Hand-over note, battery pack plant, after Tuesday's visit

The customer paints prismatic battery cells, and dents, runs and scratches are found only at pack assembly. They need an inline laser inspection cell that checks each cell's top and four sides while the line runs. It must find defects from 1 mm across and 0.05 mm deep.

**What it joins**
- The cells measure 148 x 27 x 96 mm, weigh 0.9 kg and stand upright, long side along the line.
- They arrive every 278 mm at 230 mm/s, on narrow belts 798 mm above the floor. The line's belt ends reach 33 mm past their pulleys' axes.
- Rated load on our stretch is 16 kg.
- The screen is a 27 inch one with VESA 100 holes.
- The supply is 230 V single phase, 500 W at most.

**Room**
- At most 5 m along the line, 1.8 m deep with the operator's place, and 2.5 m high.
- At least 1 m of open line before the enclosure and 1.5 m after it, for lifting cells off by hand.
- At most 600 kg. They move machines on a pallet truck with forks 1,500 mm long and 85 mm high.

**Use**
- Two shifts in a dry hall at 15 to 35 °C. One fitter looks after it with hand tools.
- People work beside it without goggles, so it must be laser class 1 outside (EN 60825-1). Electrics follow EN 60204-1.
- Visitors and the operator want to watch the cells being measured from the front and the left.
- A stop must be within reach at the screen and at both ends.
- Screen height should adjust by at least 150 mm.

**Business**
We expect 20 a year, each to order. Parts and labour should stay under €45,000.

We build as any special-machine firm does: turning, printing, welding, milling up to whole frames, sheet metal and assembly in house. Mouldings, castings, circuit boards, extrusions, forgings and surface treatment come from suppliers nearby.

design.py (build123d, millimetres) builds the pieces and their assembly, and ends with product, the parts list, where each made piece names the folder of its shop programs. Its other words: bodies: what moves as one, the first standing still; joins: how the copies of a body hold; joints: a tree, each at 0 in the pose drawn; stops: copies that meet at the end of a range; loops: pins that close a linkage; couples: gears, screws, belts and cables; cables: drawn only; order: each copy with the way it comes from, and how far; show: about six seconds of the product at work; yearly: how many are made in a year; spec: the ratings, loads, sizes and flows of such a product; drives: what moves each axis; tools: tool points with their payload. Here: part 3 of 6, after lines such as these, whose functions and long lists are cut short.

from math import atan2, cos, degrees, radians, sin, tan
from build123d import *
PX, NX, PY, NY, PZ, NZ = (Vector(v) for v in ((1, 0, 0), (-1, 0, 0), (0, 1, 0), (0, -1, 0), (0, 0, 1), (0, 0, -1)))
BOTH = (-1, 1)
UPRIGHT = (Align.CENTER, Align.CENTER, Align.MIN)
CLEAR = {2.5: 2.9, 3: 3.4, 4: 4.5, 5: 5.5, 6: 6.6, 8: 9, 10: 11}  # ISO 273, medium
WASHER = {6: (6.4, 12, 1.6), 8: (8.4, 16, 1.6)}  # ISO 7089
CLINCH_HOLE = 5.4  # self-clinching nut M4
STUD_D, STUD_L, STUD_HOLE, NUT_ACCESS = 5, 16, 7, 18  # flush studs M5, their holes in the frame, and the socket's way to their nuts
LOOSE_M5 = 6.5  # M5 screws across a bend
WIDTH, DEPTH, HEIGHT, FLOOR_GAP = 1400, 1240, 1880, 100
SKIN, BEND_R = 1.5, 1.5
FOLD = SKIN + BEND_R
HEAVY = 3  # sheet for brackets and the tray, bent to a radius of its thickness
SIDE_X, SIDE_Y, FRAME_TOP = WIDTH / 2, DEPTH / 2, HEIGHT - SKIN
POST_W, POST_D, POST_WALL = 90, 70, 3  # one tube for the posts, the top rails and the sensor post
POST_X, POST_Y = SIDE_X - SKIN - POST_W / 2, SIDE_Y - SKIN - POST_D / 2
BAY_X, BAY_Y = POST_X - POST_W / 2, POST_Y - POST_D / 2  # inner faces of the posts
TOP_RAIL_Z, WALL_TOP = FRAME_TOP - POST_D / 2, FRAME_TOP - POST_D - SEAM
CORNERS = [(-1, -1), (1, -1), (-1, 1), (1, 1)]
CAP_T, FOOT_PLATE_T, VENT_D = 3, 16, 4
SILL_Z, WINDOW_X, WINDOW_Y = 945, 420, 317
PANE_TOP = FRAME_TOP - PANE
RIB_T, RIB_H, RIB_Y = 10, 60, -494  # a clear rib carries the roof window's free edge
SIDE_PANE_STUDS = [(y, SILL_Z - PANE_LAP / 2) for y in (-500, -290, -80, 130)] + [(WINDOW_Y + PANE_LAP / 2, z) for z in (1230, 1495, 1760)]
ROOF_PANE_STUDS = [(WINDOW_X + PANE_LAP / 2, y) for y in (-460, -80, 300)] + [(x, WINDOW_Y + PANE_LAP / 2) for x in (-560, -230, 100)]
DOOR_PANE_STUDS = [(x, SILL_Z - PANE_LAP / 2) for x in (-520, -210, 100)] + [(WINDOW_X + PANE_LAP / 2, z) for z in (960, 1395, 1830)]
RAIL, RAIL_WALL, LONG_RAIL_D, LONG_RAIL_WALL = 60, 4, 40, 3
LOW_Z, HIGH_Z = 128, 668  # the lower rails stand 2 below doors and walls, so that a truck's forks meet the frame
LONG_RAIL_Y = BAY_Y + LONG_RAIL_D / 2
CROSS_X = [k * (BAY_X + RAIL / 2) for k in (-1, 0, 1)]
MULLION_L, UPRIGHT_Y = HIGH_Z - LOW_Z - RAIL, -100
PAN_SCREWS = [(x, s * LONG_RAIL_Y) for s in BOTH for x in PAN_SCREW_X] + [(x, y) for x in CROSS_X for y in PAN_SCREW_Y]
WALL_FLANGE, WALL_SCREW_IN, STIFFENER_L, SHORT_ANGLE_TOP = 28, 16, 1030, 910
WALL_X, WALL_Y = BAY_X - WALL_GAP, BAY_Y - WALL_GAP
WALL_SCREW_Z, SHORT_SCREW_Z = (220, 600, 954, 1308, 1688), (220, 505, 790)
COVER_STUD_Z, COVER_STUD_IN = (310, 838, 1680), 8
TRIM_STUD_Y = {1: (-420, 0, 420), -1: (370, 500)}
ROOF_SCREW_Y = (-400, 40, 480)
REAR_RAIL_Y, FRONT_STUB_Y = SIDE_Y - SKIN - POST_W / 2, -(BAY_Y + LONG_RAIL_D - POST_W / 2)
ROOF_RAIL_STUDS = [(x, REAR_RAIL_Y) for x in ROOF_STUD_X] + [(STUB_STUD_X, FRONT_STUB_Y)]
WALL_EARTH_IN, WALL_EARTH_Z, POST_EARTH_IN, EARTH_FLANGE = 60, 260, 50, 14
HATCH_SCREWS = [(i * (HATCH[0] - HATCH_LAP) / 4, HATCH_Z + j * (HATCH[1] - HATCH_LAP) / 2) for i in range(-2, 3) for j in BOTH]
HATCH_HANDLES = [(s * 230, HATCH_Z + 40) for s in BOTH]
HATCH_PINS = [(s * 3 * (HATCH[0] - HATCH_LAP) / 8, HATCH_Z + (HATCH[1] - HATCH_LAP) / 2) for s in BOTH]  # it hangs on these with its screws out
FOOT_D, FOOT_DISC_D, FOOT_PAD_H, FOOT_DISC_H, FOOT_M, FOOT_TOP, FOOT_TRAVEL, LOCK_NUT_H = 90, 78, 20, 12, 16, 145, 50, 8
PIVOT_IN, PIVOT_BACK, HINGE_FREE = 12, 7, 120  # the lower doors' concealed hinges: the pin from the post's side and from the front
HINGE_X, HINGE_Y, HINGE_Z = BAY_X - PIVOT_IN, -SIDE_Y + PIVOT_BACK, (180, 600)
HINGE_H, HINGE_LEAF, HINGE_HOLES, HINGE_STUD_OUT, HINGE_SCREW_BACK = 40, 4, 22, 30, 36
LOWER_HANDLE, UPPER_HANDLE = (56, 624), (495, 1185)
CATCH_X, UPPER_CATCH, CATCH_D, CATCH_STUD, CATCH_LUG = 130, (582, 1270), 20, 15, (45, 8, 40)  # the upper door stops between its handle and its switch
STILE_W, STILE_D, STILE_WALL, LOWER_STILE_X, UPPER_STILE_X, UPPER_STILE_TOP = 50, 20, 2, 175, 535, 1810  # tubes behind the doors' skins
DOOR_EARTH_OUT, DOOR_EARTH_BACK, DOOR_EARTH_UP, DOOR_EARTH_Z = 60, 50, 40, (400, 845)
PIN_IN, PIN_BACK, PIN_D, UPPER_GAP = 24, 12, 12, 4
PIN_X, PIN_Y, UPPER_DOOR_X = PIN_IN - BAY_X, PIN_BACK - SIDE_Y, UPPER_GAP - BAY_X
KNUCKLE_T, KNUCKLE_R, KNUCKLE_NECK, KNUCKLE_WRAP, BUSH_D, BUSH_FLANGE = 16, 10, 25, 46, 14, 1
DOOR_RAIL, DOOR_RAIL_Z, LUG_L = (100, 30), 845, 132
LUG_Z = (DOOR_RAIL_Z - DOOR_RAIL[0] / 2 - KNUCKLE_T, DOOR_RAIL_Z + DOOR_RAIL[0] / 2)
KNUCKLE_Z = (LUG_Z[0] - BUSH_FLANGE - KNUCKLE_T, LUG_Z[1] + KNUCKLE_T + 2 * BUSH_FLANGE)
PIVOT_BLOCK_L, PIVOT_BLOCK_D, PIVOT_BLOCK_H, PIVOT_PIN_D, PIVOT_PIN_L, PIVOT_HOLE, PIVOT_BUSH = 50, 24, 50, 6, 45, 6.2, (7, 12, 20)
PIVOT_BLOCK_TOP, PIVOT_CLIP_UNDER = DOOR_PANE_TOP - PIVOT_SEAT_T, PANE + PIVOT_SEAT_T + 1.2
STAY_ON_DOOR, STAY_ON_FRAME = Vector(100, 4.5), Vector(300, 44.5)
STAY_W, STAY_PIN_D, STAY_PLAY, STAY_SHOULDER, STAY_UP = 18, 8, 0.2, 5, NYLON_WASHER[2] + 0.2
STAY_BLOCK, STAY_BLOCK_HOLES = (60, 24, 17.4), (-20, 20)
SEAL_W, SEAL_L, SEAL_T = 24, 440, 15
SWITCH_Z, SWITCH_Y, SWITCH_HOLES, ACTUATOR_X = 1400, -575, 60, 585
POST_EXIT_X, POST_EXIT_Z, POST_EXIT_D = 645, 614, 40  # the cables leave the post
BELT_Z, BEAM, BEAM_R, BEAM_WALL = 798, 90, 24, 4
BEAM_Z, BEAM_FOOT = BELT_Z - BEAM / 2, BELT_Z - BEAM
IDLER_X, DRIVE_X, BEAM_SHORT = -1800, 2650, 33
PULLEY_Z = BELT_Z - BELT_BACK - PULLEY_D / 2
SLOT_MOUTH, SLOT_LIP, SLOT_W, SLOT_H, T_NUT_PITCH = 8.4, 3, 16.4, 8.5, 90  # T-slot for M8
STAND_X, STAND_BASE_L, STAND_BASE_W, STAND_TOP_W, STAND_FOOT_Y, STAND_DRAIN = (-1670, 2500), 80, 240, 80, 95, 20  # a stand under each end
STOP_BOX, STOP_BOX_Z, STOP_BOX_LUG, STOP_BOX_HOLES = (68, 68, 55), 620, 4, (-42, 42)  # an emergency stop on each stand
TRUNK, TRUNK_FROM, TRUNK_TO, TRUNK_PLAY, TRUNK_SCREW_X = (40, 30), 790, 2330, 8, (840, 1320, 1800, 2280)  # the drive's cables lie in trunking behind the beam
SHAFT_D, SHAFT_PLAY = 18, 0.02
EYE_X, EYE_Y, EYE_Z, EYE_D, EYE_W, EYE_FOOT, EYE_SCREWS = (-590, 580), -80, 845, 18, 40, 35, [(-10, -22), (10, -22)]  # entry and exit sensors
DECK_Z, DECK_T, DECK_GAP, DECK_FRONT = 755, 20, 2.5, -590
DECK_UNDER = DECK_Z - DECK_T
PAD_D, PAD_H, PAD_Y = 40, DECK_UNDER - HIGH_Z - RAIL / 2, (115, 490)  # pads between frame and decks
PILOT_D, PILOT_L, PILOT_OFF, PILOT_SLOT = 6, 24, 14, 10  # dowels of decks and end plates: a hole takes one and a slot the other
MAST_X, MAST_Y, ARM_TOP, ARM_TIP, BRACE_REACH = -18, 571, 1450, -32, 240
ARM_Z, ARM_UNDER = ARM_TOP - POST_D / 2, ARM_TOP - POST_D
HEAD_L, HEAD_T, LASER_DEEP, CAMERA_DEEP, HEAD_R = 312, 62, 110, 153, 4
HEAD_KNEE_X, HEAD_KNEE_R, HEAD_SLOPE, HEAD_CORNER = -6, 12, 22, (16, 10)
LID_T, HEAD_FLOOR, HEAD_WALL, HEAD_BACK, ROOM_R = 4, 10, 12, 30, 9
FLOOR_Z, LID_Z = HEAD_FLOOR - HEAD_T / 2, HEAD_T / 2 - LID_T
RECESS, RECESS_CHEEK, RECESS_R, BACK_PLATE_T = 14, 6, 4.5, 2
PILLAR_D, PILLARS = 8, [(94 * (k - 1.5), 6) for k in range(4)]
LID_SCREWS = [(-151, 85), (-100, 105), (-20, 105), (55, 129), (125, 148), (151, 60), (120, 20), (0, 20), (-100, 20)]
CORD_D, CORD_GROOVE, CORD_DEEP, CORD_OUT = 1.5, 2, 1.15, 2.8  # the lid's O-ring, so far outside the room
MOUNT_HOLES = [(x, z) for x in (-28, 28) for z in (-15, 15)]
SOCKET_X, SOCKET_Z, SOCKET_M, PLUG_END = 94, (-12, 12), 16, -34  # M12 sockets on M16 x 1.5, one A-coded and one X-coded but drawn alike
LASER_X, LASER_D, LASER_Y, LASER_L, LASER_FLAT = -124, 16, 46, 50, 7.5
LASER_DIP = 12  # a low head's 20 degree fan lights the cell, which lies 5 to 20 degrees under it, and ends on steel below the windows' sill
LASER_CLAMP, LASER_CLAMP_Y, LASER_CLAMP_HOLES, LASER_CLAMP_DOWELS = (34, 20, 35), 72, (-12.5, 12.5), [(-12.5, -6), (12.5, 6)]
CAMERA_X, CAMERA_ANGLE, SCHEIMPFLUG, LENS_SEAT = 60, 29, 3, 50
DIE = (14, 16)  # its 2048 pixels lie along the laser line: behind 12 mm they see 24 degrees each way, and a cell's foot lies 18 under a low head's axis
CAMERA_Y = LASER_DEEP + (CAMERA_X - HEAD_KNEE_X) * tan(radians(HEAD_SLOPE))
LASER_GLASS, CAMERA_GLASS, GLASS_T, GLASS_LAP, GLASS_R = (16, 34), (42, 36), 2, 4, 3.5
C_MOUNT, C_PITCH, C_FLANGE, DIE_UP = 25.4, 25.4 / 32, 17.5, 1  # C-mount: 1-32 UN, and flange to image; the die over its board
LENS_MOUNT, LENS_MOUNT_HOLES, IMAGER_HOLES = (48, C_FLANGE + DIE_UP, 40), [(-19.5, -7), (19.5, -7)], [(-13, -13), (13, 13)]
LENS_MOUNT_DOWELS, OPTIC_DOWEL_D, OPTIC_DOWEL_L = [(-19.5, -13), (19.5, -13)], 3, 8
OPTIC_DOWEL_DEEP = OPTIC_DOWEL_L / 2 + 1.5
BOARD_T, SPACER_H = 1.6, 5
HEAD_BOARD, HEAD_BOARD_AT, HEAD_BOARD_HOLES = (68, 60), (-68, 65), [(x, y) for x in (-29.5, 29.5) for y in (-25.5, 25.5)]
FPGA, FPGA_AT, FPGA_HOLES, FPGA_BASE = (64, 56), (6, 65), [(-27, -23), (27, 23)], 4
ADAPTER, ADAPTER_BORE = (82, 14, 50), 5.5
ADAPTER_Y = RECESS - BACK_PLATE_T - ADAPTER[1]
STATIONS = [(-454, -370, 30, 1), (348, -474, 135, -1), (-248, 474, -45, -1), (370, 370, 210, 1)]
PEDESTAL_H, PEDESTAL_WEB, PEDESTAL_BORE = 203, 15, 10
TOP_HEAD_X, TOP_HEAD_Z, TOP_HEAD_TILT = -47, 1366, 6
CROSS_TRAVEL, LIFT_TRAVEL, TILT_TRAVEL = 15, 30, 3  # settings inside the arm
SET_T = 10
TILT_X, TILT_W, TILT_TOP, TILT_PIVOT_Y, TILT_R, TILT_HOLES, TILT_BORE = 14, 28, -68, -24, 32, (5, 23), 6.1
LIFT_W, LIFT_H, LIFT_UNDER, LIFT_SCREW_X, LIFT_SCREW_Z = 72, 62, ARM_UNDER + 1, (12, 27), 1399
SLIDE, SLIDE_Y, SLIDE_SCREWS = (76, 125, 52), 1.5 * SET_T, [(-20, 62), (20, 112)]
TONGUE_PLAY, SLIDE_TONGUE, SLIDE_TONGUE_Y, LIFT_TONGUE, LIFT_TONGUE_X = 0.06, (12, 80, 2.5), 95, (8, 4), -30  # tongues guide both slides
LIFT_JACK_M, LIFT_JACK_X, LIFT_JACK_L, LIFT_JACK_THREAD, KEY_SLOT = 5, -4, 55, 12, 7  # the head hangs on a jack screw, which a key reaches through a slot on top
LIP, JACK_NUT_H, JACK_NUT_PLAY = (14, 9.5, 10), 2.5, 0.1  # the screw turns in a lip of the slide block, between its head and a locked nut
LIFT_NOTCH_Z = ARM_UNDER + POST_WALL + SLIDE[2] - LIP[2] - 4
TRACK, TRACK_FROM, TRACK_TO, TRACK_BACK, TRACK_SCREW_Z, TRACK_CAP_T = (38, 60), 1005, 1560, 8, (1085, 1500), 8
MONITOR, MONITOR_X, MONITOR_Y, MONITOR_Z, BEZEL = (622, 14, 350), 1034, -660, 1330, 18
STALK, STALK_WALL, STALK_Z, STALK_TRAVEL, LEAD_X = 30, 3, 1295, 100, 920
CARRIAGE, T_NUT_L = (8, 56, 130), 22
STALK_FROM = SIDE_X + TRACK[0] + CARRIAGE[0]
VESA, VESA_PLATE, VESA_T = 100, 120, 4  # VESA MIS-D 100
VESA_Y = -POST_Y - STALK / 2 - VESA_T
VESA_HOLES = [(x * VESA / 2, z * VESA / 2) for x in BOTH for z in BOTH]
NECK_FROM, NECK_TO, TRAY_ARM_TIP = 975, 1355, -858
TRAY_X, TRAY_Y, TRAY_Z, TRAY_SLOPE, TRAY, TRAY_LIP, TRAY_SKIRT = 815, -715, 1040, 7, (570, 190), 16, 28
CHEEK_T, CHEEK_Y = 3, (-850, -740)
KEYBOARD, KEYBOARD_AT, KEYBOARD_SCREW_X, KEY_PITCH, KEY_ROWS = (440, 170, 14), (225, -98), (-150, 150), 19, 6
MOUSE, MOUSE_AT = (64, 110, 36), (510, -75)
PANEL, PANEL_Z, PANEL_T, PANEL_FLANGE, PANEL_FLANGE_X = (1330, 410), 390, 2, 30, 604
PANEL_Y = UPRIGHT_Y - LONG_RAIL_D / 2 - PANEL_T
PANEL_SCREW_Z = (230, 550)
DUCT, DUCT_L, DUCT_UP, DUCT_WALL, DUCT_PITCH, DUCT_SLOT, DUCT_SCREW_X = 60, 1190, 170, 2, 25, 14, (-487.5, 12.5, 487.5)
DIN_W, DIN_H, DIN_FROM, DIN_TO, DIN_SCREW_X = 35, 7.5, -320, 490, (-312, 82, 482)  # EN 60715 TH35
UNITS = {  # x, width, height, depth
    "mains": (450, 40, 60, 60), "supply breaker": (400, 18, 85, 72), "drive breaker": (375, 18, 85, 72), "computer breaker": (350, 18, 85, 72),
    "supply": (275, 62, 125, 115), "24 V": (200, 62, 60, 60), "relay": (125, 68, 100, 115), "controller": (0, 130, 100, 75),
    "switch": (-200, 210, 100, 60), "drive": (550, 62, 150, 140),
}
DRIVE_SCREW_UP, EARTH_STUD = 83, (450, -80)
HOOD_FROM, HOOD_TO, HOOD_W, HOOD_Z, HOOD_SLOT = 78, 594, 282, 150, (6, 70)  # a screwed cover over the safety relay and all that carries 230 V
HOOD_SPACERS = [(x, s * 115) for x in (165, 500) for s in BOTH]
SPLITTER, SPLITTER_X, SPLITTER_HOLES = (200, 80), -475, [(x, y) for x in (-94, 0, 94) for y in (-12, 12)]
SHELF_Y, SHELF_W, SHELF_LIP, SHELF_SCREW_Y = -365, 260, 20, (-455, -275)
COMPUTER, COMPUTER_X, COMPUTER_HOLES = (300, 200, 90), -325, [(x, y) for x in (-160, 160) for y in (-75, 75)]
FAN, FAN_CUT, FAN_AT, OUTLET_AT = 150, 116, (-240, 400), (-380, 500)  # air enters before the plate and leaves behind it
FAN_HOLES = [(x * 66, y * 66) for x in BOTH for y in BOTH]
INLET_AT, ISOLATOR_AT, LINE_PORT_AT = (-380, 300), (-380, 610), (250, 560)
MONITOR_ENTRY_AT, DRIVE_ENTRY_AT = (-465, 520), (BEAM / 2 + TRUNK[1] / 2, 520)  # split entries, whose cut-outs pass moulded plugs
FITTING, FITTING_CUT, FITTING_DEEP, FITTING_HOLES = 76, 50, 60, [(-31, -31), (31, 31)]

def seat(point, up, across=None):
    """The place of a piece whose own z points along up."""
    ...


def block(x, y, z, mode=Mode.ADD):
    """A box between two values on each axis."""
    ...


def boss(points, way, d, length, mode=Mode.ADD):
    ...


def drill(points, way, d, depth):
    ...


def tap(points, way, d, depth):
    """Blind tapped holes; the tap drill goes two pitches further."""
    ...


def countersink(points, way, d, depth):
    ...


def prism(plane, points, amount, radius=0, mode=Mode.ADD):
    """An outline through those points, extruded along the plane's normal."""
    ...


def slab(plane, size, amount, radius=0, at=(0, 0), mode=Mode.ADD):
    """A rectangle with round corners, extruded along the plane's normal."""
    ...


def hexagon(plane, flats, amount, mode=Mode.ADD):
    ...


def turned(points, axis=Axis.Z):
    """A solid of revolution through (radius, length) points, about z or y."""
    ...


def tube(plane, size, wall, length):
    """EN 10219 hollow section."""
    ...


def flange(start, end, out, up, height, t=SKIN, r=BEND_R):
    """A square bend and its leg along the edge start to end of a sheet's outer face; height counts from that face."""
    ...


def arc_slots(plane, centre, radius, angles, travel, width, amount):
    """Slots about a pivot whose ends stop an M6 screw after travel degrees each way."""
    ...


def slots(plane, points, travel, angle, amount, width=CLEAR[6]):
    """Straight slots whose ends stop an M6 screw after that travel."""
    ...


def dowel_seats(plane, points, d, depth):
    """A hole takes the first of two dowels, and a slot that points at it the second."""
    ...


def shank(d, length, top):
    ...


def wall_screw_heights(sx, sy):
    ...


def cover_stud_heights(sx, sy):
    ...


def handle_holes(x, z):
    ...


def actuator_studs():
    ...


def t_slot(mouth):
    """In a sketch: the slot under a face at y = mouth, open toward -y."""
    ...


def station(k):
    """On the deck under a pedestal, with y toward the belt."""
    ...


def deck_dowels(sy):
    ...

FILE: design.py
def top_head():
    return Plane((TOP_HEAD_X, 0, TOP_HEAD_Z), x_dir=(cos(radians(TOP_HEAD_TILT)), 0, sin(radians(TOP_HEAD_TILT))), z_dir=PY)


def tilt_point(radius):
    """On the tilt plate's middle line, so far above its pivot."""
    return top_head().from_local_coords((TILT_X, TILT_PIVOT_Y - radius, SET_T / 2))


def make_slide_block():
    """It lies on the arm's floor; the origin is in the middle of its front lower edge."""
    floor, (wide, long, high), (groove, deep) = ARM_UNDER + POST_WALL, SLIDE, LIFT_TONGUE
    with BuildPart() as slide:
        block((-wide / 2, wide / 2), (0, long), (0, high))
        with BuildSketch():
            with Locations((0, SLIDE_TONGUE_Y - SLIDE_Y)):
                SlotOverall(SLIDE_TONGUE[1], SLIDE_TONGUE[0] - TONGUE_PLAY, rotation=90)
        extrude(amount=-SLIDE_TONGUE[2])
        slab(Plane.XZ, LIP[::2], LIP[1], 2, (LIFT_JACK_X, high - LIP[2] / 2))
        block((LIFT_TONGUE_X - groove / 2, LIFT_TONGUE_X + groove / 2), (0, deep + 0.5), (0, high), Mode.SUBTRACT)
        drill([(LIFT_JACK_X, -SET_T / 2, high)], NZ, CLEAR[LIFT_JACK_M], LIP[2])
        tap([(x, 0, LIFT_SCREW_Z - floor) for x in LIFT_SCREW_X], PY, 6, 15)
        tap([(x, y - SLIDE_Y, 0) for x, y in SLIDE_SCREWS], PZ, 6, 13)
    return slide.part


def make_lift_plate():
    origin, notch = Vector(MAST_X, SET_T / 2, LIFT_UNDER), LIFT_NOTCH_Z - LIFT_UNDER
    with BuildPart() as plate:
        slab(Plane.XZ, (LIFT_W, LIFT_H), -SET_T, 3, (0, LIFT_H / 2))
        slab(Plane.XZ.offset(-SET_T), (LIFT_TONGUE[0] - TONGUE_PLAY, LIFT_H - 6), -LIFT_TONGUE[1], 2, (LIFT_TONGUE_X, LIFT_H / 2))
        slab(Plane.XZ, (LIP[0] + 2, LIFT_H), -SET_T, 3, (LIFT_JACK_X, notch + LIFT_H / 2), Mode.SUBTRACT)
        slots(Plane.XZ, [(x, LIFT_SCREW_Z + LIFT_TRAVEL / 2 - LIFT_UNDER) for x in LIFT_SCREW_X], LIFT_TRAVEL, 90, -SET_T)
        drill([tilt_point(radius) - origin for radius in (0, TILT_R)], PY, 6, SET_T)
        drill([(LIFT_JACK_X, SET_T / 2, notch)], NZ, LIFT_JACK_M, LIFT_JACK_THREAD)
        drill([(LIFT_JACK_X, SET_T / 2, 0)], PZ, CLEAR[LIFT_JACK_M], notch - LIFT_JACK_THREAD)
    return plate.part


def make_tilt_plate():
    """In the top head's coordinates."""
    face = Plane.XY.offset(-SET_T / 2)
    with BuildPart() as plate:
        slab(face, (TILT_W, ADAPTER_Y - TILT_TOP), SET_T, 2, (TILT_X, (ADAPTER_Y + TILT_TOP) / 2))
        drill([(TILT_X, TILT_PIVOT_Y, -SET_T / 2)], PZ, TILT_BORE, SET_T)
        arc_slots(face, (TILT_X, TILT_PIVOT_Y), TILT_R, (270,), TILT_TRAVEL, CLEAR[6], SET_T)
        tap([(x, ADAPTER_Y, 0) for x in TILT_HOLES], NY, 5, 13)
    return plate.part


def make_head_adapter():
    """It lies in the recess of a head's back, in the head's coordinates."""
    inner = ADAPTER_Y + ADAPTER[1]
    with BuildPart() as adapter:
        slab(Plane.XZ.offset(-ADAPTER_Y), (ADAPTER[0], ADAPTER[2]), -ADAPTER[1], 3)
        for points, way in (([(x, ADAPTER_Y, z) for x, z in MOUNT_HOLES], PY), ([(x, inner, 0) for x in TILT_HOLES], NY)):
            drill(points, way, CLEAR[5], ADAPTER[1])
            drill(points, way, 10, ADAPTER_BORE)
    return adapter.part


# ================================================================ Laser head
def head_outline(inset=0, back=0):
    end, shift = HEAD_L / 2 - inset, inset * tan(radians(HEAD_SLOPE / 2))
    crest = HEAD_KNEE_X + (CAMERA_DEEP - LASER_DEEP) / tan(radians(HEAD_SLOPE))
    front = LASER_DEEP - inset
    corner = [(-end, front)] if inset else [(HEAD_CORNER[0] - end, front), (-end, front - HEAD_CORNER[1])]
    return [(-end, back), (end, back), (end, CAMERA_DEEP - inset), (crest + shift, CAMERA_DEEP - inset), (HEAD_KNEE_X + shift, front), *corner]


def head_slab(level, amount):
    with BuildSketch(Plane.XY.offset(level)) as outline:
        Polygon(*head_outline(), align=None)
        fillet([v for v in outline.vertices() if abs(v.X - HEAD_KNEE_X) > 1], HEAD_R)
        fillet([v for v in outline.vertices() if abs(v.X - HEAD_KNEE_X) < 1], HEAD_KNEE_R)
    extrude(outline.sketch, amount, dir=PZ)


def cord_line(out=0):
    """The middle of the O-ring's groove, or a line so far outside it."""
    with BuildSketch(mode=Mode.PRIVATE) as room:
        Polygon(*head_outline(HEAD_WALL, HEAD_BACK), align=None)
        fillet(room.vertices(), ROOM_R)
        offset(amount=CORD_OUT + out)
    return room.sketch.faces()[0].outer_wire()


def laser_face():
    return Plane((LASER_X, LASER_DEEP, 0), x_dir=NX, z_dir=PY)


def camera_face():
    way = Vector(cos(radians(HEAD_SLOPE)), sin(radians(HEAD_SLOPE)), 0)
    return Plane((CAMERA_X, CAMERA_Y, 0), x_dir=-way, z_dir=PZ.cross(way))


def lens_seat():
    """On the camera's axis, with y toward the window."""
    return Location((CAMERA_X, CAMERA_Y, 0), (0, 0, CAMERA_ANGLE)) * Location((0, -LENS_SEAT, 0))


def imager_seat():
    """On the lens mount's slanted back, in its coordinates, with z away from the lens."""
    return Location((0, -LENS_MOUNT[1], 0), (0, 0, -SCHEIMPFLUG)) * Plane.XZ.location


def floor_screws():
    """Where the laser clamp, the lens mount, the board and the FPGA module are screwed to the floor."""
    return {"clamp": [(LASER_X + x, LASER_CLAMP_Y) for x in LASER_CLAMP_HOLES],
            "mount": [tuple((lens_seat() * Location(p)).position)[:2] for p in LENS_MOUNT_HOLES],
            "board": [(HEAD_BOARD_AT[0] + x, HEAD_BOARD_AT[1] + y) for x, y in HEAD_BOARD_HOLES],
            "module": [(FPGA_AT[0] + x, FPGA_AT[1] + y) for x, y in FPGA_HOLES]}


def floor_dowels():
    """Two locate the laser clamp and two the lens mount."""
    return [(LASER_X + x, LASER_CLAMP_Y + y) for x, y in LASER_CLAMP_DOWELS] + [tuple((lens_seat() * Location(p)).position)[:2] for p in LENS_MOUNT_DOWELS]


def make_head_housing():
    with BuildPart() as housing:
        head_slab(-HEAD_T / 2, HEAD_T - LID_T)
        prism(Plane.XY.offset(FLOOR_Z), head_outline(HEAD_WALL, HEAD_BACK), HEAD_T, ROOM_R, Mode.SUBTRACT)
        slab(Plane.XZ, (HEAD_L - 2 * RECESS_CHEEK, 4 * LID_Z), -RECESS, RECESS_R, (0, LID_Z), Mode.SUBTRACT)
        for face, glass in ((laser_face(), LASER_GLASS), (camera_face(), CAMERA_GLASS)):
            slab(face, glass, -GLASS_T, GLASS_R, mode=Mode.SUBTRACT)
            slab(face, [v - 2 * GLASS_LAP for v in glass], -HEAD_WALL - 1, GLASS_R, mode=Mode.SUBTRACT)
        drill([(SOCKET_X, RECESS, z) for z in SOCKET_Z], PY, SOCKET_M, HEAD_BACK - RECESS)
        tap([(x, RECESS, z) for x, z in MOUNT_HOLES], PY, 5, 11)
        countersink([(x, y, -HEAD_T / 2) for x, y in PILLARS], PZ, 4, LID_T)
        extrude(Pos(0, 0, LID_Z) * Face(cord_line(CORD_GROOVE / 2), [cord_line(-CORD_GROOVE / 2)]), CORD_DEEP, dir=NZ, mode=Mode.SUBTRACT)
        drill([(x, y, FLOOR_Z) for x, y in floor_dowels()], NZ, OPTIC_DOWEL_D, OPTIC_DOWEL_DEEP)
        tap([(x, y, LID_Z) for x, y in LID_SCREWS], NZ, 3, 7)
        tap([(x, y, FLOOR_Z) for group in floor_screws().values() for x, y in group], NZ, 3, 6.5)
    return housing.part


def make_head_lid():
    with BuildPart() as lid:
        head_slab(LID_Z, LID_T)
        countersink([(x, y, HEAD_T / 2) for x, y in PILLARS], NZ, 4, LID_T)
        countersink([(x, y, HEAD_T / 2) for x, y in LID_SCREWS], NZ, 3, LID_T)
    return lid.part


def make_lid_seal():
    """Drawn round; the lid squeezes it by 23 %."""
    path = cord_line()
    with BuildPart() as seal:
        with BuildSketch(Plane(path @ 0, z_dir=path % 0)):
            Circle(CORD_D / 2)
        sweep(path=path)
    return seal.part


def make_head_back_plate():
    with BuildPart() as plate:
        slab(Plane.XZ.offset(-RECESS), (HEAD_L - 2 * RECESS_CHEEK - 1, 2 * LID_Z - 1), BACK_PLATE_T, RECESS_R)
        drill([(x, RECESS, z) for x, z in MOUNT_HOLES], NY, CLEAR[5], BACK_PLATE_T)
        drill([(SOCKET_X, RECESS, z) for z in SOCKET_Z], NY, SOCKET_M + 0.5, BACK_PLATE_T)
    return plate.part


def make_pillar():
    with BuildPart() as pillar:
        Cylinder(PILLAR_D / 2, 2 * LID_Z, align=UPRIGHT)
        drill([(0, 0, 0)], PZ, 4, 10)
        drill([(0, 0, 2 * LID_Z)], NZ, 4, 10)
    return pillar.part


def make_glass(size):
    with BuildPart() as glass:
        slab(Plane.XY, [v - 1 for v in size], -GLASS_T, GLASS_R)
    return glass.part


def make_head_socket():
    with BuildPart() as socket:
        turned([(0, -12), (SOCKET_M / 2, -12), (SOCKET_M / 2, 0), (6, 0), (6, 14), (0, 14)])
        hexagon(Plane.XY, 18, 4)
    return socket.part


def make_head_plug():
    length = RECESS - BACK_PLATE_T - PLUG_END
    with BuildPart() as plug:
        turned([(6, 5), (7.5, 5), (7.5, 18), (6.5, 19), (6.5, length - 10), (4.5, length), (0, length), (0, 14), (6, 14)])
    return plug.part


def make_line_laser():
    with BuildPart() as laser:
        turned([(0, 0), (LASER_D / 2 - 0.02, 0), (LASER_D / 2 - 0.02, LASER_L), (5, LASER_L), (5, LASER_L - 2), (0, LASER_L - 2)], Axis.Y)
        block((-LASER_D, LASER_D), (12, LASER_L - 10), (LASER_FLAT, LASER_D), Mode.SUBTRACT)  # the set screw's flat clocks the fan
    return laser.part


def laser_clamp(dip):
    """The origin is on the laser's axis."""
    top, bore = FLOOR_Z + LASER_CLAMP[2], Plane.XY.rotated((-dip, 0, 0))
    with BuildPart() as clamp:
        slab(Plane.XY.offset(FLOOR_Z), LASER_CLAMP[:2], LASER_CLAMP[2])
        drill([LASER_CLAMP[1] * bore.y_dir], -bore.y_dir, LASER_D, 2 * LASER_CLAMP[1])
        drill([(x, 0, top) for x in LASER_CLAMP_HOLES], NZ, CLEAR[3], LASER_CLAMP[2])
        drill([(0, 0, 0)], bore.z_dir, 4, LASER_CLAMP[2])
        dowel_seats(Plane.XY.offset(FLOOR_Z), LASER_CLAMP_DOWELS, OPTIC_DOWEL_D, OPTIC_DOWEL_DEEP)
    return clamp.part


def make_laser_clamp():
    return laser_clamp(0)


def make_side_laser_clamp():
    """In a head whose lid is down it stands the other way round."""
    return laser_clamp(LASER_DIP)


def make_lens():
    with BuildPart() as lens:
        turned([(0, -4), (C_MOUNT / 2, -4), (C_MOUNT / 2, 0), (14.5, 0), (14.5, 12), (13.5, 13), (13.5, 20), (14.5, 21), (14.5, 34), (11, 34), (11, 32), (0, 32)], Axis.Y)
    return lens.part


def make_lens_mount():
    """Its back stands at the Scheimpflug angle, nearer the lens on the laser's side, so that the whole plane of light is sharp."""
    half, deep, high = LENS_MOUNT[0] / 2, LENS_MOUNT[1], LENS_MOUNT[2]
    lean = half * tan(radians(SCHEIMPFLUG))
    with BuildPart() as mount:
        prism(Plane.XY.offset(FLOOR_Z), [(half, 0), (-half, 0), (-half, lean - deep), (half, -deep - lean)], high)
        drill([(0, 0, 0)], NY, C_MOUNT, deep + lean)
        drill([(x, y, FLOOR_Z + high) for x, y in LENS_MOUNT_HOLES], NZ, CLEAR[3], high)
        dowel_seats(Plane.XY.offset(FLOOR_Z), LENS_MOUNT_DOWELS, OPTIC_DOWEL_D, OPTIC_DOWEL_DEEP)
        back = Plane(imager_seat())
        tap([back.from_local_coords(p) for p in IMAGER_HOLES], -back.z_dir, 2.5, 5.5)
    return mount.part


def make_imager():
    with BuildPart() as imager:
        slab(Plane.XY, (33, 33), BOARD_T, 2)
        slab(Plane.XY, DIE, -2)
        slab(Plane.XY.offset(BOARD_T), (5, 22), 2)
        drill([(x, y, 0) for x, y in IMAGER_HOLES], PZ, CLEAR[2.5], BOARD_T)
    return imager.part

def make_fpga_module():
    """Its heat spreader lies on the housing's floor."""
    with BuildPart() as module:
        slab(Plane.XY, FPGA, FPGA_BASE, 3)
        slab(Plane.XY.offset(FPGA_BASE), (FPGA[0] - 20, FPGA[1] - 4), 4)
        slab(Plane.XY.offset(FPGA_BASE + 4), (19, 19), 2)
        drill([(x, y, 0) for x, y in FPGA_HOLES], PZ, CLEAR[3], FPGA_BASE)
    return module.part


def bare_board(size, holes):
    with BuildPart() as board:
        slab(Plane.XY, size, BOARD_T, 2)
        drill([(x, y, 0) for x, y in holes], PZ, 3.2, BOARD_T)
    return board.part


def make_head_board():
    return bare_board(HEAD_BOARD, HEAD_BOARD_HOLES)


def make_splitter_board():
    return bare_board(SPLITTER, SPLITTER_HOLES)


# ================================================================ Operator station
def make_wall_track():
    """The origin is on the post's cover, at the floor."""
    deep, wide = TRACK
    with BuildPart() as track:
        with BuildSketch(Plane((0, 0, TRACK_FROM), x_dir=PY, z_dir=PZ)) as section:
            Rectangle(wide, deep, align=(Align.CENTER, Align.MAX))
            fillet(section.vertices().group_by(Axis.Y)[0], 10)
            with Locations((0, -(deep + TRACK_BACK - BEAM_WALL) / 2)):
                RectangleRounded(wide - 2 * BEAM_WALL, deep - TRACK_BACK - BEAM_WALL, 6, mode=Mode.SUBTRACT)
            with Locations((0, -deep)):
                Rectangle(SLOT_W + 2 * BEAM_WALL, SLOT_LIP + SLOT_H + BEAM_WALL, align=(Align.CENTER, Align.MIN))
            t_slot(-deep)
        extrude(amount=TRACK_TO - TRACK_FROM)
        drill([(0, 0, z) for z in TRACK_SCREW_Z], PX, 8, TRACK_BACK)
    return track.part


def make_track_cap():
    deep, wide = TRACK
    with BuildPart() as cap:
        slab(Plane.XY, (deep + 6, wide + 6), TRACK_CAP_T, 8, (deep / 2 + 3, 0))
        chamfer(cap.edges().group_by(Axis.Z)[-1], 3)
        slab(Plane.XY, (deep - TRACK_BACK - SLOT_LIP - SLOT_H - BEAM_WALL - 0.8, wide - 2 * BEAM_WALL - 0.8), -12, 6,
             ((deep + TRACK_BACK - SLOT_LIP - SLOT_H - BEAM_WALL) / 2, 0))
    return cap.part


def make_carriage():
    with BuildPart() as plate:
        slab(Plane.YZ, CARRIAGE[1:], CARRIAGE[0], 6)
        drill([(0, 0, s * T_NUT_PITCH / 2) for s in BOTH], PX, CLEAR[8], CARRIAGE[0])
    return plate.part


def make_monitor_arm():
    with BuildPart() as arm:
        tube(Plane.YZ, (STALK, STALK), STALK_WALL, MONITOR_X - STALK / 2 - STALK_FROM)
        drill([(LEAD_X - STALK_FROM, 0, -STALK / 2)], PZ, VENT_D, STALK_WALL)
    return arm.part


def make_monitor_neck():
    with BuildPart() as neck:
        tube(Plane.XY, (STALK, STALK), STALK_WALL, NECK_TO - NECK_FROM)
    return neck.part


def make_tray_arm():
    with BuildPart() as arm:
        tube(Plane.XZ, (STALK, STALK), STALK_WALL, -POST_Y - STALK / 2 - TRAY_ARM_TIP)
    return arm.part


def make_vesa_plate():
    with BuildPart() as plate:
        slab(Plane.XZ, (VESA_PLATE, VESA_PLATE), -VESA_T, 8)
        drill([(x, 0, z) for x, z in VESA_HOLES], PY, CLEAR[4] + 0.5, VESA_T)
    return plate.part


def make_tray_cheek():
    """Two stand on the tray arm and give the tray its slope; the origin is the cabinet's."""
    under = lambda y: TRAY_Z + (y - TRAY_Y) * tan(radians(TRAY_SLOPE))
    front, rear = CHEEK_Y
    with BuildPart() as cheek:
        prism(Plane.YZ, [(front, NECK_FROM + STALK / 2), (rear, NECK_FROM + STALK / 2), (rear, under(rear)), (front, under(front))], CHEEK_T)
    return cheek.part


def make_keyboard_tray():
    """The origin is under its rear left corner."""
    (length, deep), fold = TRAY, 2 * HEAVY
    with BuildPart() as tray:
        block((0, length), (fold - deep, -fold), (0, HEAVY))
        flange((0, fold - deep, 0), (length, fold - deep, 0), NY, PZ, TRAY_LIP, HEAVY, HEAVY)
        flange((0, -fold, HEAVY), (length, -fold, HEAVY), PY, NZ, TRAY_SKIRT, HEAVY, HEAVY)
        drill([(KEYBOARD_AT[0] + x, KEYBOARD_AT[1], 0) for x in KEYBOARD_SCREW_X], PZ, CLEAR[4], HEAVY)
    return tray.part


def make_monitor():
    """The origin is in the middle of its front."""
    wide, deep, high = MONITOR
    back, level = VESA_Y - MONITOR_Y, STALK_Z - MONITOR_Z
    with BuildPart() as monitor:
        slab(Plane.XZ, (wide, high), -deep, 3)
        slab(Plane.XZ, (320, 240), -back, 20, (0, -15))
        slab(Plane.XZ, (wide - 2 * BEZEL, high - 2 * BEZEL), -3, mode=Mode.SUBTRACT)
        drill([(x, back, level + z) for x, z in VESA_HOLES], NY, 4, 10)
    return monitor.part


def make_monitor_screen():
    with BuildPart() as screen:
        slab(Plane.XZ.offset(-1), (MONITOR[0] - 2 * BEZEL - 3, MONITOR[2] - 2 * BEZEL - 3), -2)
    return screen.part


def make_keyboard():
    with BuildPart() as keyboard:
        slab(Plane.XY, KEYBOARD[:2], KEYBOARD[2], 6)
        with BuildSketch(Plane.XY.offset(KEYBOARD[2])):
            for x, columns in ((-70, 14), (100, 3), (174, 4)):  # letters, cursor block, number pad
                with Locations((x, -8)):
                    with GridLocations(KEY_PITCH, KEY_PITCH, columns, KEY_ROWS):
                        Rectangle(KEY_PITCH - 4, KEY_PITCH - 4)
        extrude(amount=4)
        drill([(x, 0, 0) for x in KEYBOARD_SCREW_X], PZ, 4, 8)
    return keyboard.part


def make_mouse():
    wide, long, high = MOUSE
    with BuildPart() as mouse:
        for z, size in ((0, 0.94), (0.25, 1), (0.6, 0.88), (0.88, 0.58), (1, 0.2)):
            with BuildSketch(Plane.XY.offset(z * high)):
                Ellipse(size * wide / 2, size * long / 2)
        loft()
    return mouse.part


# ================================================================ Electrics: x along the plate, y up, z out of it
def panel_nuts():
    """Self-clinching M4 nuts for the ducts, the rail, the servo drive and the mains cover."""
    return ([(x, s * DUCT_UP) for s in BOTH for x in DUCT_SCREW_X] + [(x, 0) for x in DIN_SCREW_X]
            + [(UNITS["drive"][0], s * DRIVE_SCREW_UP) for s in BOTH] + HOOD_SPACERS)


def make_electrical_plate():
    with BuildPart() as plate:
        slab(Plane.XY, PANEL, -PANEL_T, 5)
        for s in BOTH:
            flange((-PANEL_FLANGE_X, s * PANEL[1] / 2, 0), (PANEL_FLANGE_X, s * PANEL[1] / 2, 0), s * PY, NZ, PANEL_FLANGE, PANEL_T, PANEL_T)
        drill([(s * CROSS_X[2], z - PANEL_Z, 0) for s in BOTH for z in PANEL_SCREW_Z], NZ, 9, PANEL_T)
        drill([(x, y, 0) for x, y in panel_nuts()], NZ, CLINCH_HOLE, PANEL_T)
        drill([(SPLITTER_X + x, y, 0) for x, y in SPLITTER_HOLES], NZ, 4.2, PANEL_T)
        drill([(*EARTH_STUD, 0)], NZ, STUD_D, PANEL_T)
    return plate.part


def make_mains_cover():
    """Its long sides end over the ducts' lids and its short ones over the rail; no gap or slot passes a finger."""
    left, right, half, top = HOOD_FROM + FOLD, HOOD_TO - FOLD, HOOD_W / 2 - FOLD, HOOD_Z + SKIN
    with BuildPart() as cover:
        block((left, right), (-half, half), (HOOD_Z, top))
        for s, x in zip(BOTH, (left, right)):
            flange((left + SKIN, s * half, top), (right - SKIN, s * half, top), s * PY, NZ, top - DUCT - 3)
            flange((x, SKIN - half, top), (x, half - SKIN, top), s * PX, NZ, top - DIN_H - 1)
        with BuildSketch(Plane.XY.offset(top)):
            with Locations(((left + right) / 2, 0)):
                with GridLocations(3 * HOOD_SLOT[0], 2 * HOOD_SLOT[1], 24, 2):
                    SlotOverall(*HOOD_SLOT[::-1], rotation=90)
        extrude(amount=-SKIN, mode=Mode.SUBTRACT)
        drill([(x, y, top) for x, y in HOOD_SPACERS], NZ, CLEAR[5], SKIN)
    return cover.part


def make_cover_spacer():
    with BuildPart() as spacer:
        turned([*shank(4, 8, 0), (0, 0)])
        hexagon(Plane.XY, 8, HOOD_Z)
        drill([(0, 0, HOOD_Z)], NZ, 4, 10)
    return spacer.part


def lid_grooves(length, wide, high):
    for s in BOTH:
        block((-length / 2, length / 2), (s * (wide / 2 - 0.6), s * wide / 2), (high - 8, high - 5), Mode.SUBTRACT)


def make_duct():
    with BuildPart() as duct:
        slab(Plane.XY, (DUCT_L, DUCT), DUCT)
        slab(Plane.XY.offset(DUCT_WALL), (DUCT_L, DUCT - 2 * DUCT_WALL), DUCT, mode=Mode.SUBTRACT)
        with Locations((0, 0, 8)):
            with GridLocations(DUCT_PITCH, 0, DUCT_L // DUCT_PITCH, 1):
                Box(DUCT_SLOT, DUCT, DUCT, align=UPRIGHT, mode=Mode.SUBTRACT)
        lid_grooves(DUCT_L, DUCT, DUCT)
        drill([(x, 0, 0) for x in DUCT_SCREW_X], PZ, CLEAR[5], DUCT_WALL)
    return duct.part


def make_duct_lid(length, wide, high):
    """Its barbs snap into the grooves of the duct's sides."""
    y = wide / 2
    half = [(y + 1.2, high + 1.5), (y + 1.2, high - 7.5), (y + 0.3, high - 7.5), (y - 0.5, high - 5), (y, high - 5), (y, high)]
    with BuildPart() as lid:
        prism(Plane.YZ.offset(-length / 2), half + [(-y, z) for y, z in reversed(half)], length)
    return lid.part


def make_din_rail():
    half = [(13.5, 0), (13.5, DIN_H - 1), (DIN_W / 2, DIN_H - 1), (DIN_W / 2, DIN_H), (12.5, DIN_H), (12.5, 1)]
    with BuildPart() as rail:
        prism(Plane.YZ.offset(DIN_FROM), half + [(-y, z) for y, z in reversed(half)], DIN_TO - DIN_FROM)
        drill([(x, 0, 0) for x in DIN_SCREW_X], PZ, CLEAR[5], 1)
    return rail.part


def make_rail_unit(kind):
    """A unit with terminals above and below, which clips over the rail's lips."""
    _, wide, high, deep = UNITS[kind]
    x = (-wide / 2, wide / 2)
    with BuildPart() as unit:
        block(x, (-high / 2, high / 2), (3, deep - 12))
        block(x, (12 - high / 2, high / 2 - 12), (3, deep))
        block(x, (1.5 - DIN_W / 2, DIN_W / 2 - 1.5), (0, DIN_H), Mode.SUBTRACT)
        block(x, (-DIN_W / 2, DIN_W / 2), (DIN_H - 1, DIN_H), Mode.SUBTRACT)
        with Locations((0, 0, deep - 12)):
            with GridLocations(9, high - 12, min(wide // 9, 7), 2):
                Hole(2.5, 4)
        if "breaker" in kind:
            block((-5, 5), (2, 8), (deep, deep + 9))
    return unit.part


def make_servo_drive():
    _, wide, high, deep = UNITS["drive"]
    with BuildPart() as drive:
        slab(Plane.XY, (wide, 2 * DRIVE_SCREW_UP + 14), 3, 3)
        slab(Plane.XY, (wide, high), deep)
        with Locations((wide / 2, 0, 60)):
            with GridLocations(0, 12, 1, 11):
                Box(12, 6, 100, mode=Mode.SUBTRACT)
        drill([(0, s * DRIVE_SCREW_UP, 0) for s in BOTH], PZ, CLEAR[5], 3)
    return drive.part


def make_computer_shelf():
    """It bridges the left and the middle cross rail; the origin is under the computer."""
    x, y = (CROSS_X[0] - 20 - COMPUTER_X, 20 - COMPUTER_X), SHELF_W / 2 - FOLD
    with BuildPart() as shelf:
        block(x, (-y, y), (0, SKIN))
        for s in BOTH:
            flange((x[0], s * y, 0), (x[1], s * y, 0), s * PY, PZ, SHELF_LIP)
        drill([(a - COMPUTER_X, b - SHELF_Y, 0) for a in CROSS_X[:2] for b in SHELF_SCREW_Y], PZ, LOOSE_M5, SKIN)
        drill([(a, b, 0) for a, b in COMPUTER_HOLES], PZ, CLINCH_HOLE, SKIN)
    return shelf.part


def make_computer():
    long, wide, high = COMPUTER
    with BuildPart() as computer:
        slab(Plane.XY, (long + 36, wide), 2, 4)
        slab(Plane.XY, (long, wide), high)
        with Locations((0, 0, high)):
            with GridLocations(14, 0, 20, 1):
                Box(8, wide, 30, mode=Mode.SUBTRACT)
        drill([(x, y, 0) for x, y in COMPUTER_HOLES], PZ, CLEAR[5], 2)
    return computer.part


def make_air_filter(fan):
    """A louvred frame with a filter mat, on the outside of a wall; z points outward."""
    with BuildPart() as unit:
        slab(Plane.XY, (FAN, FAN), 10, 6)
        slab(Plane.XY, (FAN_CUT - 2, FAN_CUT - 2), -50 if fan else -15, 3)
        drill([(0, 0, 4)], NZ, FAN_CUT - 8, 60)
        with Locations((0, 0, 10)):
            with GridLocations(0, 12, 1, 9):
                Box(FAN_CUT, 7, 12, mode=Mode.SUBTRACT)
        if fan:
            boss([(0, 0, -50)], PZ, 40, 30)
            with Locations((0, 0, -48)):
                with PolarLocations(37, 7):
                    Box(38, 4, 4)
        drill([(x, y, 0) for x, y in FAN_HOLES], PZ, 4, 8)
    return unit.part


def make_wall_fitting(kind):
    """Mains inlet, isolator or line socket on the right wall, its terminals in a closed box; z points outward."""
    with BuildPart() as unit:
        slab(Plane.XY, (FITTING, FITTING), 10, 5)
        slab(Plane.XY, (FITTING_CUT - 2, FITTING_CUT - 2), -FITTING_DEEP, 3)
        boss([(0, 0, 10)], PZ, 48, 30 if kind == "inlet" else 8)
        if kind == "isolator":
            slab(Plane.XY.offset(18), (12, 48), 18, 3)
        else:
            drill([(0, 0, 40)], NZ, 42, 30)
            boss([(9 * cos(radians(a)), 9 * sin(radians(a)), 10) for a in (30, 150, 270)], PZ, 5, 18 if kind == "inlet" else 5)
        drill([(x, y, 0) for x, y in FITTING_HOLES], PZ, 4, 8)
    return unit.part


def make_cable_entry():
    """Its two halves close round the cables. The slit inserts that seal and grip them are drawn as one opening"""
    with BuildPart() as entry:
        slab(Plane.XY, (FITTING, FITTING), 17, 5)
        slab(Plane.XY, (24, 8), 17, 3.5, mode=Mode.SUBTRACT)
        drill([(x, y, 0) for x, y in FITTING_HOLES], PZ, 4, 8)
    return entry.part


# ================================================================ Where every copy stands
def at(*points):
    return [Location(p) for p in points]


def seats(points, up):
    return [seat(p, up) for p in points]


def within(frames, places):
    """Those places in each of the frames in turn."""
    return [frame * place for frame in frames for place in places]


def lifted(places, by):
    return [place * Location((0, 0, by)) for place in places]


def behind(point, inward, way):
    return seat(point, inward, way.cross(inward))


def hinge(sx, z):
    return Location((sx * HINGE_X, HINGE_Y, z), (0, 180 * (sx > 0), 0))


def by_door(k, point, z):
    """A point given from a door's axis, along the door and inward."""
    x, y, way = DOOR_AXES[k]
    return Vector(x + way * point.X, y + point.Y, z)


def stay_place(k):
    start, end = (by_door(k, pin, STAY_FLOORS[k] + STAY_UP) for pin in (STAY_ON_DOOR, STAY_ON_FRAME))
    return Location(start, (0, 0, degrees(atan2(end.Y - start.Y, end.X - start.X))))


HINGES = [hinge(sx, z) for sx in BOTH for z in HINGE_Z]
DOOR_AXES = [(-HINGE_X, HINGE_Y, 1), (HINGE_X, HINGE_Y, -1), (PIN_X, PIN_Y, 1)]
STAY_FLOORS = [LOW_Z + RAIL / 2] * 2 + [DECK_Z + STAY_BLOCK[2]]
STAY_DOOR_SEATS = at(*(by_door(k, STAY_ON_DOOR, STAY_FLOORS[k]) for k in range(2))) + [seat(by_door(2, STAY_ON_DOOR, LUG_Z[0]), NZ)]
STAY_FRAME_SEATS = at(*(by_door(k, STAY_ON_FRAME, floor) for k, floor in enumerate(STAY_FLOORS)))
DOOR_EARTHS = [(-1, SKIN, DOOR_EARTH_Z[0]), (1, SKIN, DOOR_EARTH_Z[0]), (-1, SKIN + DOOR_RAIL[1], DOOR_EARTH_Z[1])]
HANDLES = [(-LOWER_HANDLE[0], LOWER_HANDLE[1]), LOWER_HANDLE, UPPER_HANDLE]
POSTS = ["Front left post", "Front right post", "Rear left post", "Rear right post"]
COVERS = ["Front left cover", "Front right cover", "Rear left cover", "Rear right cover"]
FEET = [(sx * POST_X, sy * POST_Y) for sx, sy in CORNERS]
LEVELLERS = FEET + [(x, s * STAND_FOOT_Y) for x in STAND_X for s in BOTH]
PEDESTALS = [station(k).location for k in range(len(STATIONS))]
HEADS = [place * Location((0, POST_D / 2 - ADAPTER_Y, PEDESTAL_H - HEAD_T / 2), (0, 180 * (lid < 0), 0))
         for place, (*_, lid) in zip(PEDESTALS, STATIONS)] + [top_head().location]
LASERS = [head * Location((LASER_X, LASER_CLAMP_Y, 0), (-LASER_DIP * lid, 0, 0)) for head, lid in zip(HEADS, [lid for *_, lid in STATIONS] + [0])]
DRIVE_END, IDLER_END = ENDS = at((DRIVE_X, 0, PULLEY_Z), (IDLER_X, 0, PULLEY_Z))
IDLER_TURNED = IDLER_END * Rot(0, 0, 180)
GUIDED_ENDS = [IDLER_END, DRIVE_END * Rot(0, 0, 180)]
PANEL_FACE = seat((0, PANEL_Y, PANEL_Z), NY, PX)
TRAY_FACE = Location((TRAY_X, TRAY_Y, TRAY_Z), (TRAY_SLOPE, 0, 0))
TOWER_FOOT = Location((POST_X, -POST_Y, HEIGHT))
SHELF = Location((COMPUTER_X, SHELF_Y, LOW_Z + RAIL / 2))
MAST_FOOT = Location((MAST_X, MAST_Y, DECK_Z))
FAN_FACE, INLET_FACE, ISOLATOR_FACE, LINE_FACE, *ENTRY_FACES = (
    seat((SIDE_X, y, z), PX, PY) for y, z in (FAN_AT, INLET_AT, ISOLATOR_AT, LINE_PORT_AT, MONITOR_ENTRY_AT, DRIVE_ENTRY_AT))
OUTLET_FACE = seat((OUTLET_AT[0], SIDE_Y + SKIN, OUTLET_AT[1]), PY, NX)
WALL_EARTHS = [seat((*point, WALL_EARTH_Z), inward, to_post) for point, inward, to_post in (
    ((-SIDE_X, BAY_Y - WALL_EARTH_IN), PX, PY), ((SIDE_X, WALL_EARTH_IN - BAY_Y), NX, NY), ((BAY_X - WALL_EARTH_IN, SIDE_Y), NY, PX))]
MAIN_EARTH, BEAM_EARTH = Vector(CROSS_X[2], -230, LOW_Z + RAIL / 2), Vector(BAY_X, 40, HIGH_Z)
STOP_FACES = [seat((x, -RAIL / 2, STOP_BOX_Z), NY, PX) for x in STAND_X]
TRUNK_FACE = seat(((TRUNK_FROM + TRUNK_TO) / 2, BEAM / 2, BEAM_Z), PY, PX)
PADS = [(x, sy * y, DECK_UNDER - PAD_H) for x in CROSS_X for sy in BOTH for y in PAD_Y]
LOCATING_PADS = [(x, y, z) for x, y, z in PADS if x and abs(y) == PAD_Y[1]]
STILE_Y = SKIN + STILE_D / 2 - SIDE_Y
EYES = at(*((x, EYE_Y, DECK_Z) for x in EYE_X))
BEAM_SEATS = [(x + s * T_NUT_PITCH / 2, 0) for x in (*CROSS_X, *STAND_X) for s in BOTH]
CARRIAGE_SEATS = [(-POST_Y, STALK_Z + s * T_NUT_PITCH / 2) for s in BOTH]
TRACK_STOP_Z = [STALK_Z + s * (T_NUT_PITCH / 2 + T_NUT_L + STALK_TRAVEL) for s in BOTH]
BRACE_OUT = (BRACE_REACH - POST_D / 2 / cos(radians(45))) / 2
FLOOR = {group: [(x, y, FLOOR_Z) for x, y in points] for group, points in floor_screws().items()}
WASHER_T = WASHER[6][2]

PLACES = {
    # Frame
    **{name: at((x, y, 0)) for name, (x, y) in zip(POSTS, FEET)},
    "Foot plate": at(*((x, y, FLOOR_GAP) for x, y in FEET)),
    "Lower long rail": at(*((0, s * LONG_RAIL_Y, LOW_Z) for s in BOTH)),
    "Upper long rail": at(*((0, s * LONG_RAIL_Y, HIGH_Z) for s in BOTH)),
    "Lower cross rail": at(*((x, 0, LOW_Z) for x in CROSS_X)),
    "Upper cross rail": at(*((x, 0, HIGH_Z) for x in CROSS_X)),
    "Upright": [Location((0, -LONG_RAIL_Y, LOW_Z + RAIL / 2), (0, 0, 180))] + at(*((x, y, LOW_Z + RAIL / 2) for x, y in ((0, LONG_RAIL_Y), (CROSS_X[0], UPRIGHT_Y), (CROSS_X[2], UPRIGHT_Y)))),
    "Deck pad": at(*(pad for pad in PADS if pad not in LOCATING_PADS)),
    "Locating pad": [Location(pad, (0, 0, 180 * (pad[1] > 0))) for pad in LOCATING_PADS],
    "Deck dowel": lifted(at(*deck_dowels(-1), *deck_dowels(1)), -DECK_T - PILOT_L / 2),
    "Hinge knuckle": at(*((PIN_X, PIN_Y, z) for z in KNUCKLE_Z)),
    "Hinge bush": [Location((PIN_X, PIN_Y, KNUCKLE_Z[0] + KNUCKLE_T)), seat((PIN_X, PIN_Y, KNUCKLE_Z[1]), NZ)],
    "Catch lug": at((BAY_X, -BAY_Y - LONG_RAIL_D, UPPER_CATCH[1])),
    "Frame earth stud": [seat((sx * BAY_X, DOOR_EARTH_BACK - SIDE_Y, z + DOOR_EARTH_UP), sx * NX) for sx, _, z in DOOR_EARTHS]
    + within(WALL_EARTHS, [seat((WALL_EARTH_IN, 0, POST_EARTH_IN), NX)]) + [seat(MAIN_EARTH, PZ), seat(BEAM_EARTH, NX)],
    "Rear top rail": at((0, REAR_RAIL_Y, TOP_RAIL_Z)),
    "Right top rail": at((POST_X, 0, TOP_RAIL_Z)),
    "Left top rail": at((-POST_X, 0, TOP_RAIL_Z)),
    "Front top rail": at((0, FRONT_STUB_Y, TOP_RAIL_Z)),
    "Tube cap": [Location((*FEET[0], SILL_Z - CAP_T)), seat((-POST_X, WINDOW_Y + CAP_T, TOP_RAIL_Z), NY, PX), seat((WINDOW_X + CAP_T, FRONT_STUB_Y, TOP_RAIL_Z), NX, PY)],
    "Foot stem": at(*((x, y, 0) for x, y in LEVELLERS)),
    "Foot pad": at(*((x, y, 0) for x, y in LEVELLERS)),
    "Foot lock nut": at(*((x, y, FLOOR_GAP - LOCK_NUT_H) for x, y in LEVELLERS)),
    "Post bush": seats([(POST_EXIT_X, -BAY_Y, POST_EXIT_Z)], PY),
    "Floor pan": at((0, 0, LOW_Z - RAIL / 2 - SKIN)),
    "Pan screw": seats([(x, y, LOW_Z - RAIL / 2 - SKIN) for x, y in PAN_SCREWS], NZ),
    # Skin
    **{name: at((sx * SIDE_X, sy * SIDE_Y, 0)) for name, (sx, sy) in zip(COVERS, CORNERS)},
    "Cover stud": [seat((sx * SIDE_X, sy * (POST_Y - COVER_STUD_IN), z), sx * NX) for sx, sy in CORNERS for z in cover_stud_heights(sx, sy)],
    "Left trim": at((-SIDE_X, 0, HEIGHT)),
    "Right trim": at((SIDE_X, 0, HEIGHT)),
    "Trim stud": seats([(sx * POST_X, y, HEIGHT) for sx in BOTH for y in TRIM_STUD_Y[sx]], NZ),
    "Left wall": at((-SIDE_X, 0, 0)),
    "Right wall": at((SIDE_X, 0, 0)),
    "Rear wall": at((0, SIDE_Y, 0)),
    "Rear hatch": at((0, SIDE_Y + SKIN, 0)),
    "Hatch nut": seats([(x, SIDE_Y - SKIN, z) for x, z in HATCH_SCREWS], NY),
    "Hatch screw": seats([(x, SIDE_Y + SKIN, z) for x, z in HATCH_SCREWS], PY),
    "Hatch pin": seats([(x, SIDE_Y - SKIN, z) for x, z in HATCH_PINS], PY),
    "Hatch handle": [Location((x, SIDE_Y + SKIN, z), (0, 0, 180)) for x, z in HATCH_HANDLES],
    "Hatch handle screw": seats([(x, SIDE_Y, z) for handle in HATCH_HANDLES for x, z in handle_holes(*handle)], NY),
    "Wall earth stud": WALL_EARTHS,
    "Short wall angle": [behind((SKIN - SIDE_X, -WALL_Y, (FLOOR_GAP + SHORT_ANGLE_TOP) / 2), PX, PY)],
    "Wall angle": [behind((sx * (SIDE_X - SKIN), sy * WALL_Y, (FLOOR_GAP + WALL_TOP) / 2), sx * NX, sy * NY) for sx, sy in ((-1, 1), (1, -1), (1, 1))]
    + [behind((sx * WALL_X, SIDE_Y - SKIN, (FLOOR_GAP + WALL_TOP) / 2), NY, sx * NX) for sx in BOTH],
    "Wall stiffener": [behind((*point, z), inward, way) for point, inward, edges in (
        ((SKIN - SIDE_X, 0), PX, 1), ((SIDE_X - SKIN, 0), NX, 2), ((0, SIDE_Y - SKIN), NY, 2)) for z, way in ((FLOOR_GAP, PZ), (WALL_TOP, NZ))[:edges]],
    "Side wall screw": [seat((sx * (SIDE_X - WALL_SCREW_IN), sy * (WALL_Y - SKIN), z), sy * NY) for sx, sy in CORNERS for z in wall_screw_heights(sx, sy)],
    "Rear wall screw": [seat((sx * (WALL_X - SKIN), SIDE_Y - WALL_SCREW_IN, z), sx * NX) for sx in BOTH for z in WALL_SCREW_Z],
    "Side wall shim": [seat((sx * (SIDE_X - WALL_SCREW_IN), sy * BAY_Y, z), sy * NY, sx * NX) for sx, sy in CORNERS for z in wall_screw_heights(sx, sy)],
    "Rear wall shim": [seat((sx * BAY_X, SIDE_Y - WALL_SCREW_IN, z), sx * NX, NY) for sx in BOTH for z in WALL_SCREW_Z],
    "Wall stud": seats([(-SIDE_X, y, z) for y, z in SIDE_PANE_STUDS], PX),
    "Roof": at((0, 0, HEIGHT)),
    "Roof stud": seats([(x, y, HEIGHT) for x, y in ROOF_PANE_STUDS + ROOF_RAIL_STUDS], NZ),
    "Roof screw": seats([(BAY_X - SKIN, y, HEIGHT - WALL_SCREW_IN) for y in ROOF_SCREW_Y], NX),
    "Side window": at((SKIN - SIDE_X, 0, 0)),
    "Roof window": at((0, 0, PANE_TOP)),
    "Roof rib": at((0, RIB_Y, PANE_TOP)),
    "Pivot seat": at((0, 0, PANE_TOP)),
    # Doors
    **{name: at((0, -SIDE_Y, 0)) for name in ("Left door", "Right door", "Upper door")},
    "Lower door stile": at(*((s * LOWER_STILE_X, STILE_Y, FLOOR_GAP + FOLD) for s in BOTH)),
    "Lower door rail": [Location((sx * HINGE_X, STILE_Y, STAY_FLOORS[0]), (0, 0, 180 * (sx > 0))) for sx in BOTH],
    "Upper door rail": [seat((PIN_X + PIN_D, SKIN + DOOR_RAIL[1] / 2 - SIDE_Y, DOOR_RAIL_Z), PX, PZ)],
    "Hinge lug": at(*((PIN_X, PIN_Y, z) for z in LUG_Z)),
    "Hinge pin": at((PIN_X, PIN_Y, KNUCKLE_Z[0])),
    "Hinge set screw": seats([(PIN_X, PIN_Y + (PIN_D - SHAFT_PLAY) / 2 + 12, z + KNUCKLE_T / 2) for z in LUG_Z], PY),
    "Door stay": [stay_place(k) for k in range(len(DOOR_AXES))],
    "Stay screw": STAY_DOOR_SEATS + STAY_FRAME_SEATS,
    "Stay washer": STAY_DOOR_SEATS + STAY_FRAME_SEATS,
    "Stay block": at(by_door(2, STAY_ON_FRAME, DECK_Z)),
    "Stay block screw": seats([by_door(2, STAY_ON_FRAME + x * PX, DECK_UNDER) for x in STAY_BLOCK_HOLES], NZ),
    "Door earth stud": seats([(sx * (BAY_X - DOOR_EARTH_OUT), y - SIDE_Y, z) for sx, y, z in DOOR_EARTHS], PY),
    "Upper door stile": at((UPPER_STILE_X, STILE_Y, LUG_Z[1])),
    "Door window": at((0, SKIN - SIDE_Y, 0)),
    "Door stud": seats([(x, -SIDE_Y, z) for x, z in DOOR_PANE_STUDS + actuator_studs()], PY),
    "Pivot block": at((UPPER_DOOR_X, -SIDE_Y, PIVOT_BLOCK_TOP)),
    "Pivot bush": at((PIN_X, PIN_Y, PIVOT_BLOCK_TOP - PIVOT_BUSH[2])),
    "Pivot pin": at((PIN_X, PIN_Y, FRAME_TOP)),
    "Pivot clip": [Location((PIN_X, PIN_Y, FRAME_TOP - PIVOT_CLIP_UNDER), (0, 0, 90))],
    "Hinge frame leaf": HINGES,
    "Hinge door leaf": HINGES,
    "Hinge stud": within(HINGES, seats([(HINGE_STUD_OUT, -PIVOT_BACK, s * HINGE_HOLES / 2) for s in BOTH], PY)),
    "Hinge screw": within(HINGES, seats([(HINGE_LEAF - PIVOT_IN, HINGE_SCREW_BACK, s * HINGE_HOLES / 2) for s in BOTH], PX)),
    "Handle": at(*((x, -SIDE_Y, z) for x, z in HANDLES)),
    "Handle screw": seats([(x, SKIN - SIDE_Y, z) for handle in HANDLES for x, z in handle_holes(*handle)], PY),
    "Magnet catch": seats([(x, -BAY_Y - LONG_RAIL_D, z) for x, z in ((-CATCH_X, HIGH_Z), (CATCH_X, HIGH_Z), UPPER_CATCH)], NY),
    "Door seal": at((0, -BAY_Y - LONG_RAIL_D, (LOW_Z + HIGH_Z - SEAL_L) / 2)),
    "Door safety switch": at((BAY_X, SWITCH_Y, SWITCH_Z)),
    "Switch screw": seats([(BAY_X - 22, SWITCH_Y, z) for _, z in actuator_studs()], NX),
    "Door actuator": at((ACTUATOR_X, SKIN - SIDE_Y, SWITCH_Z)),
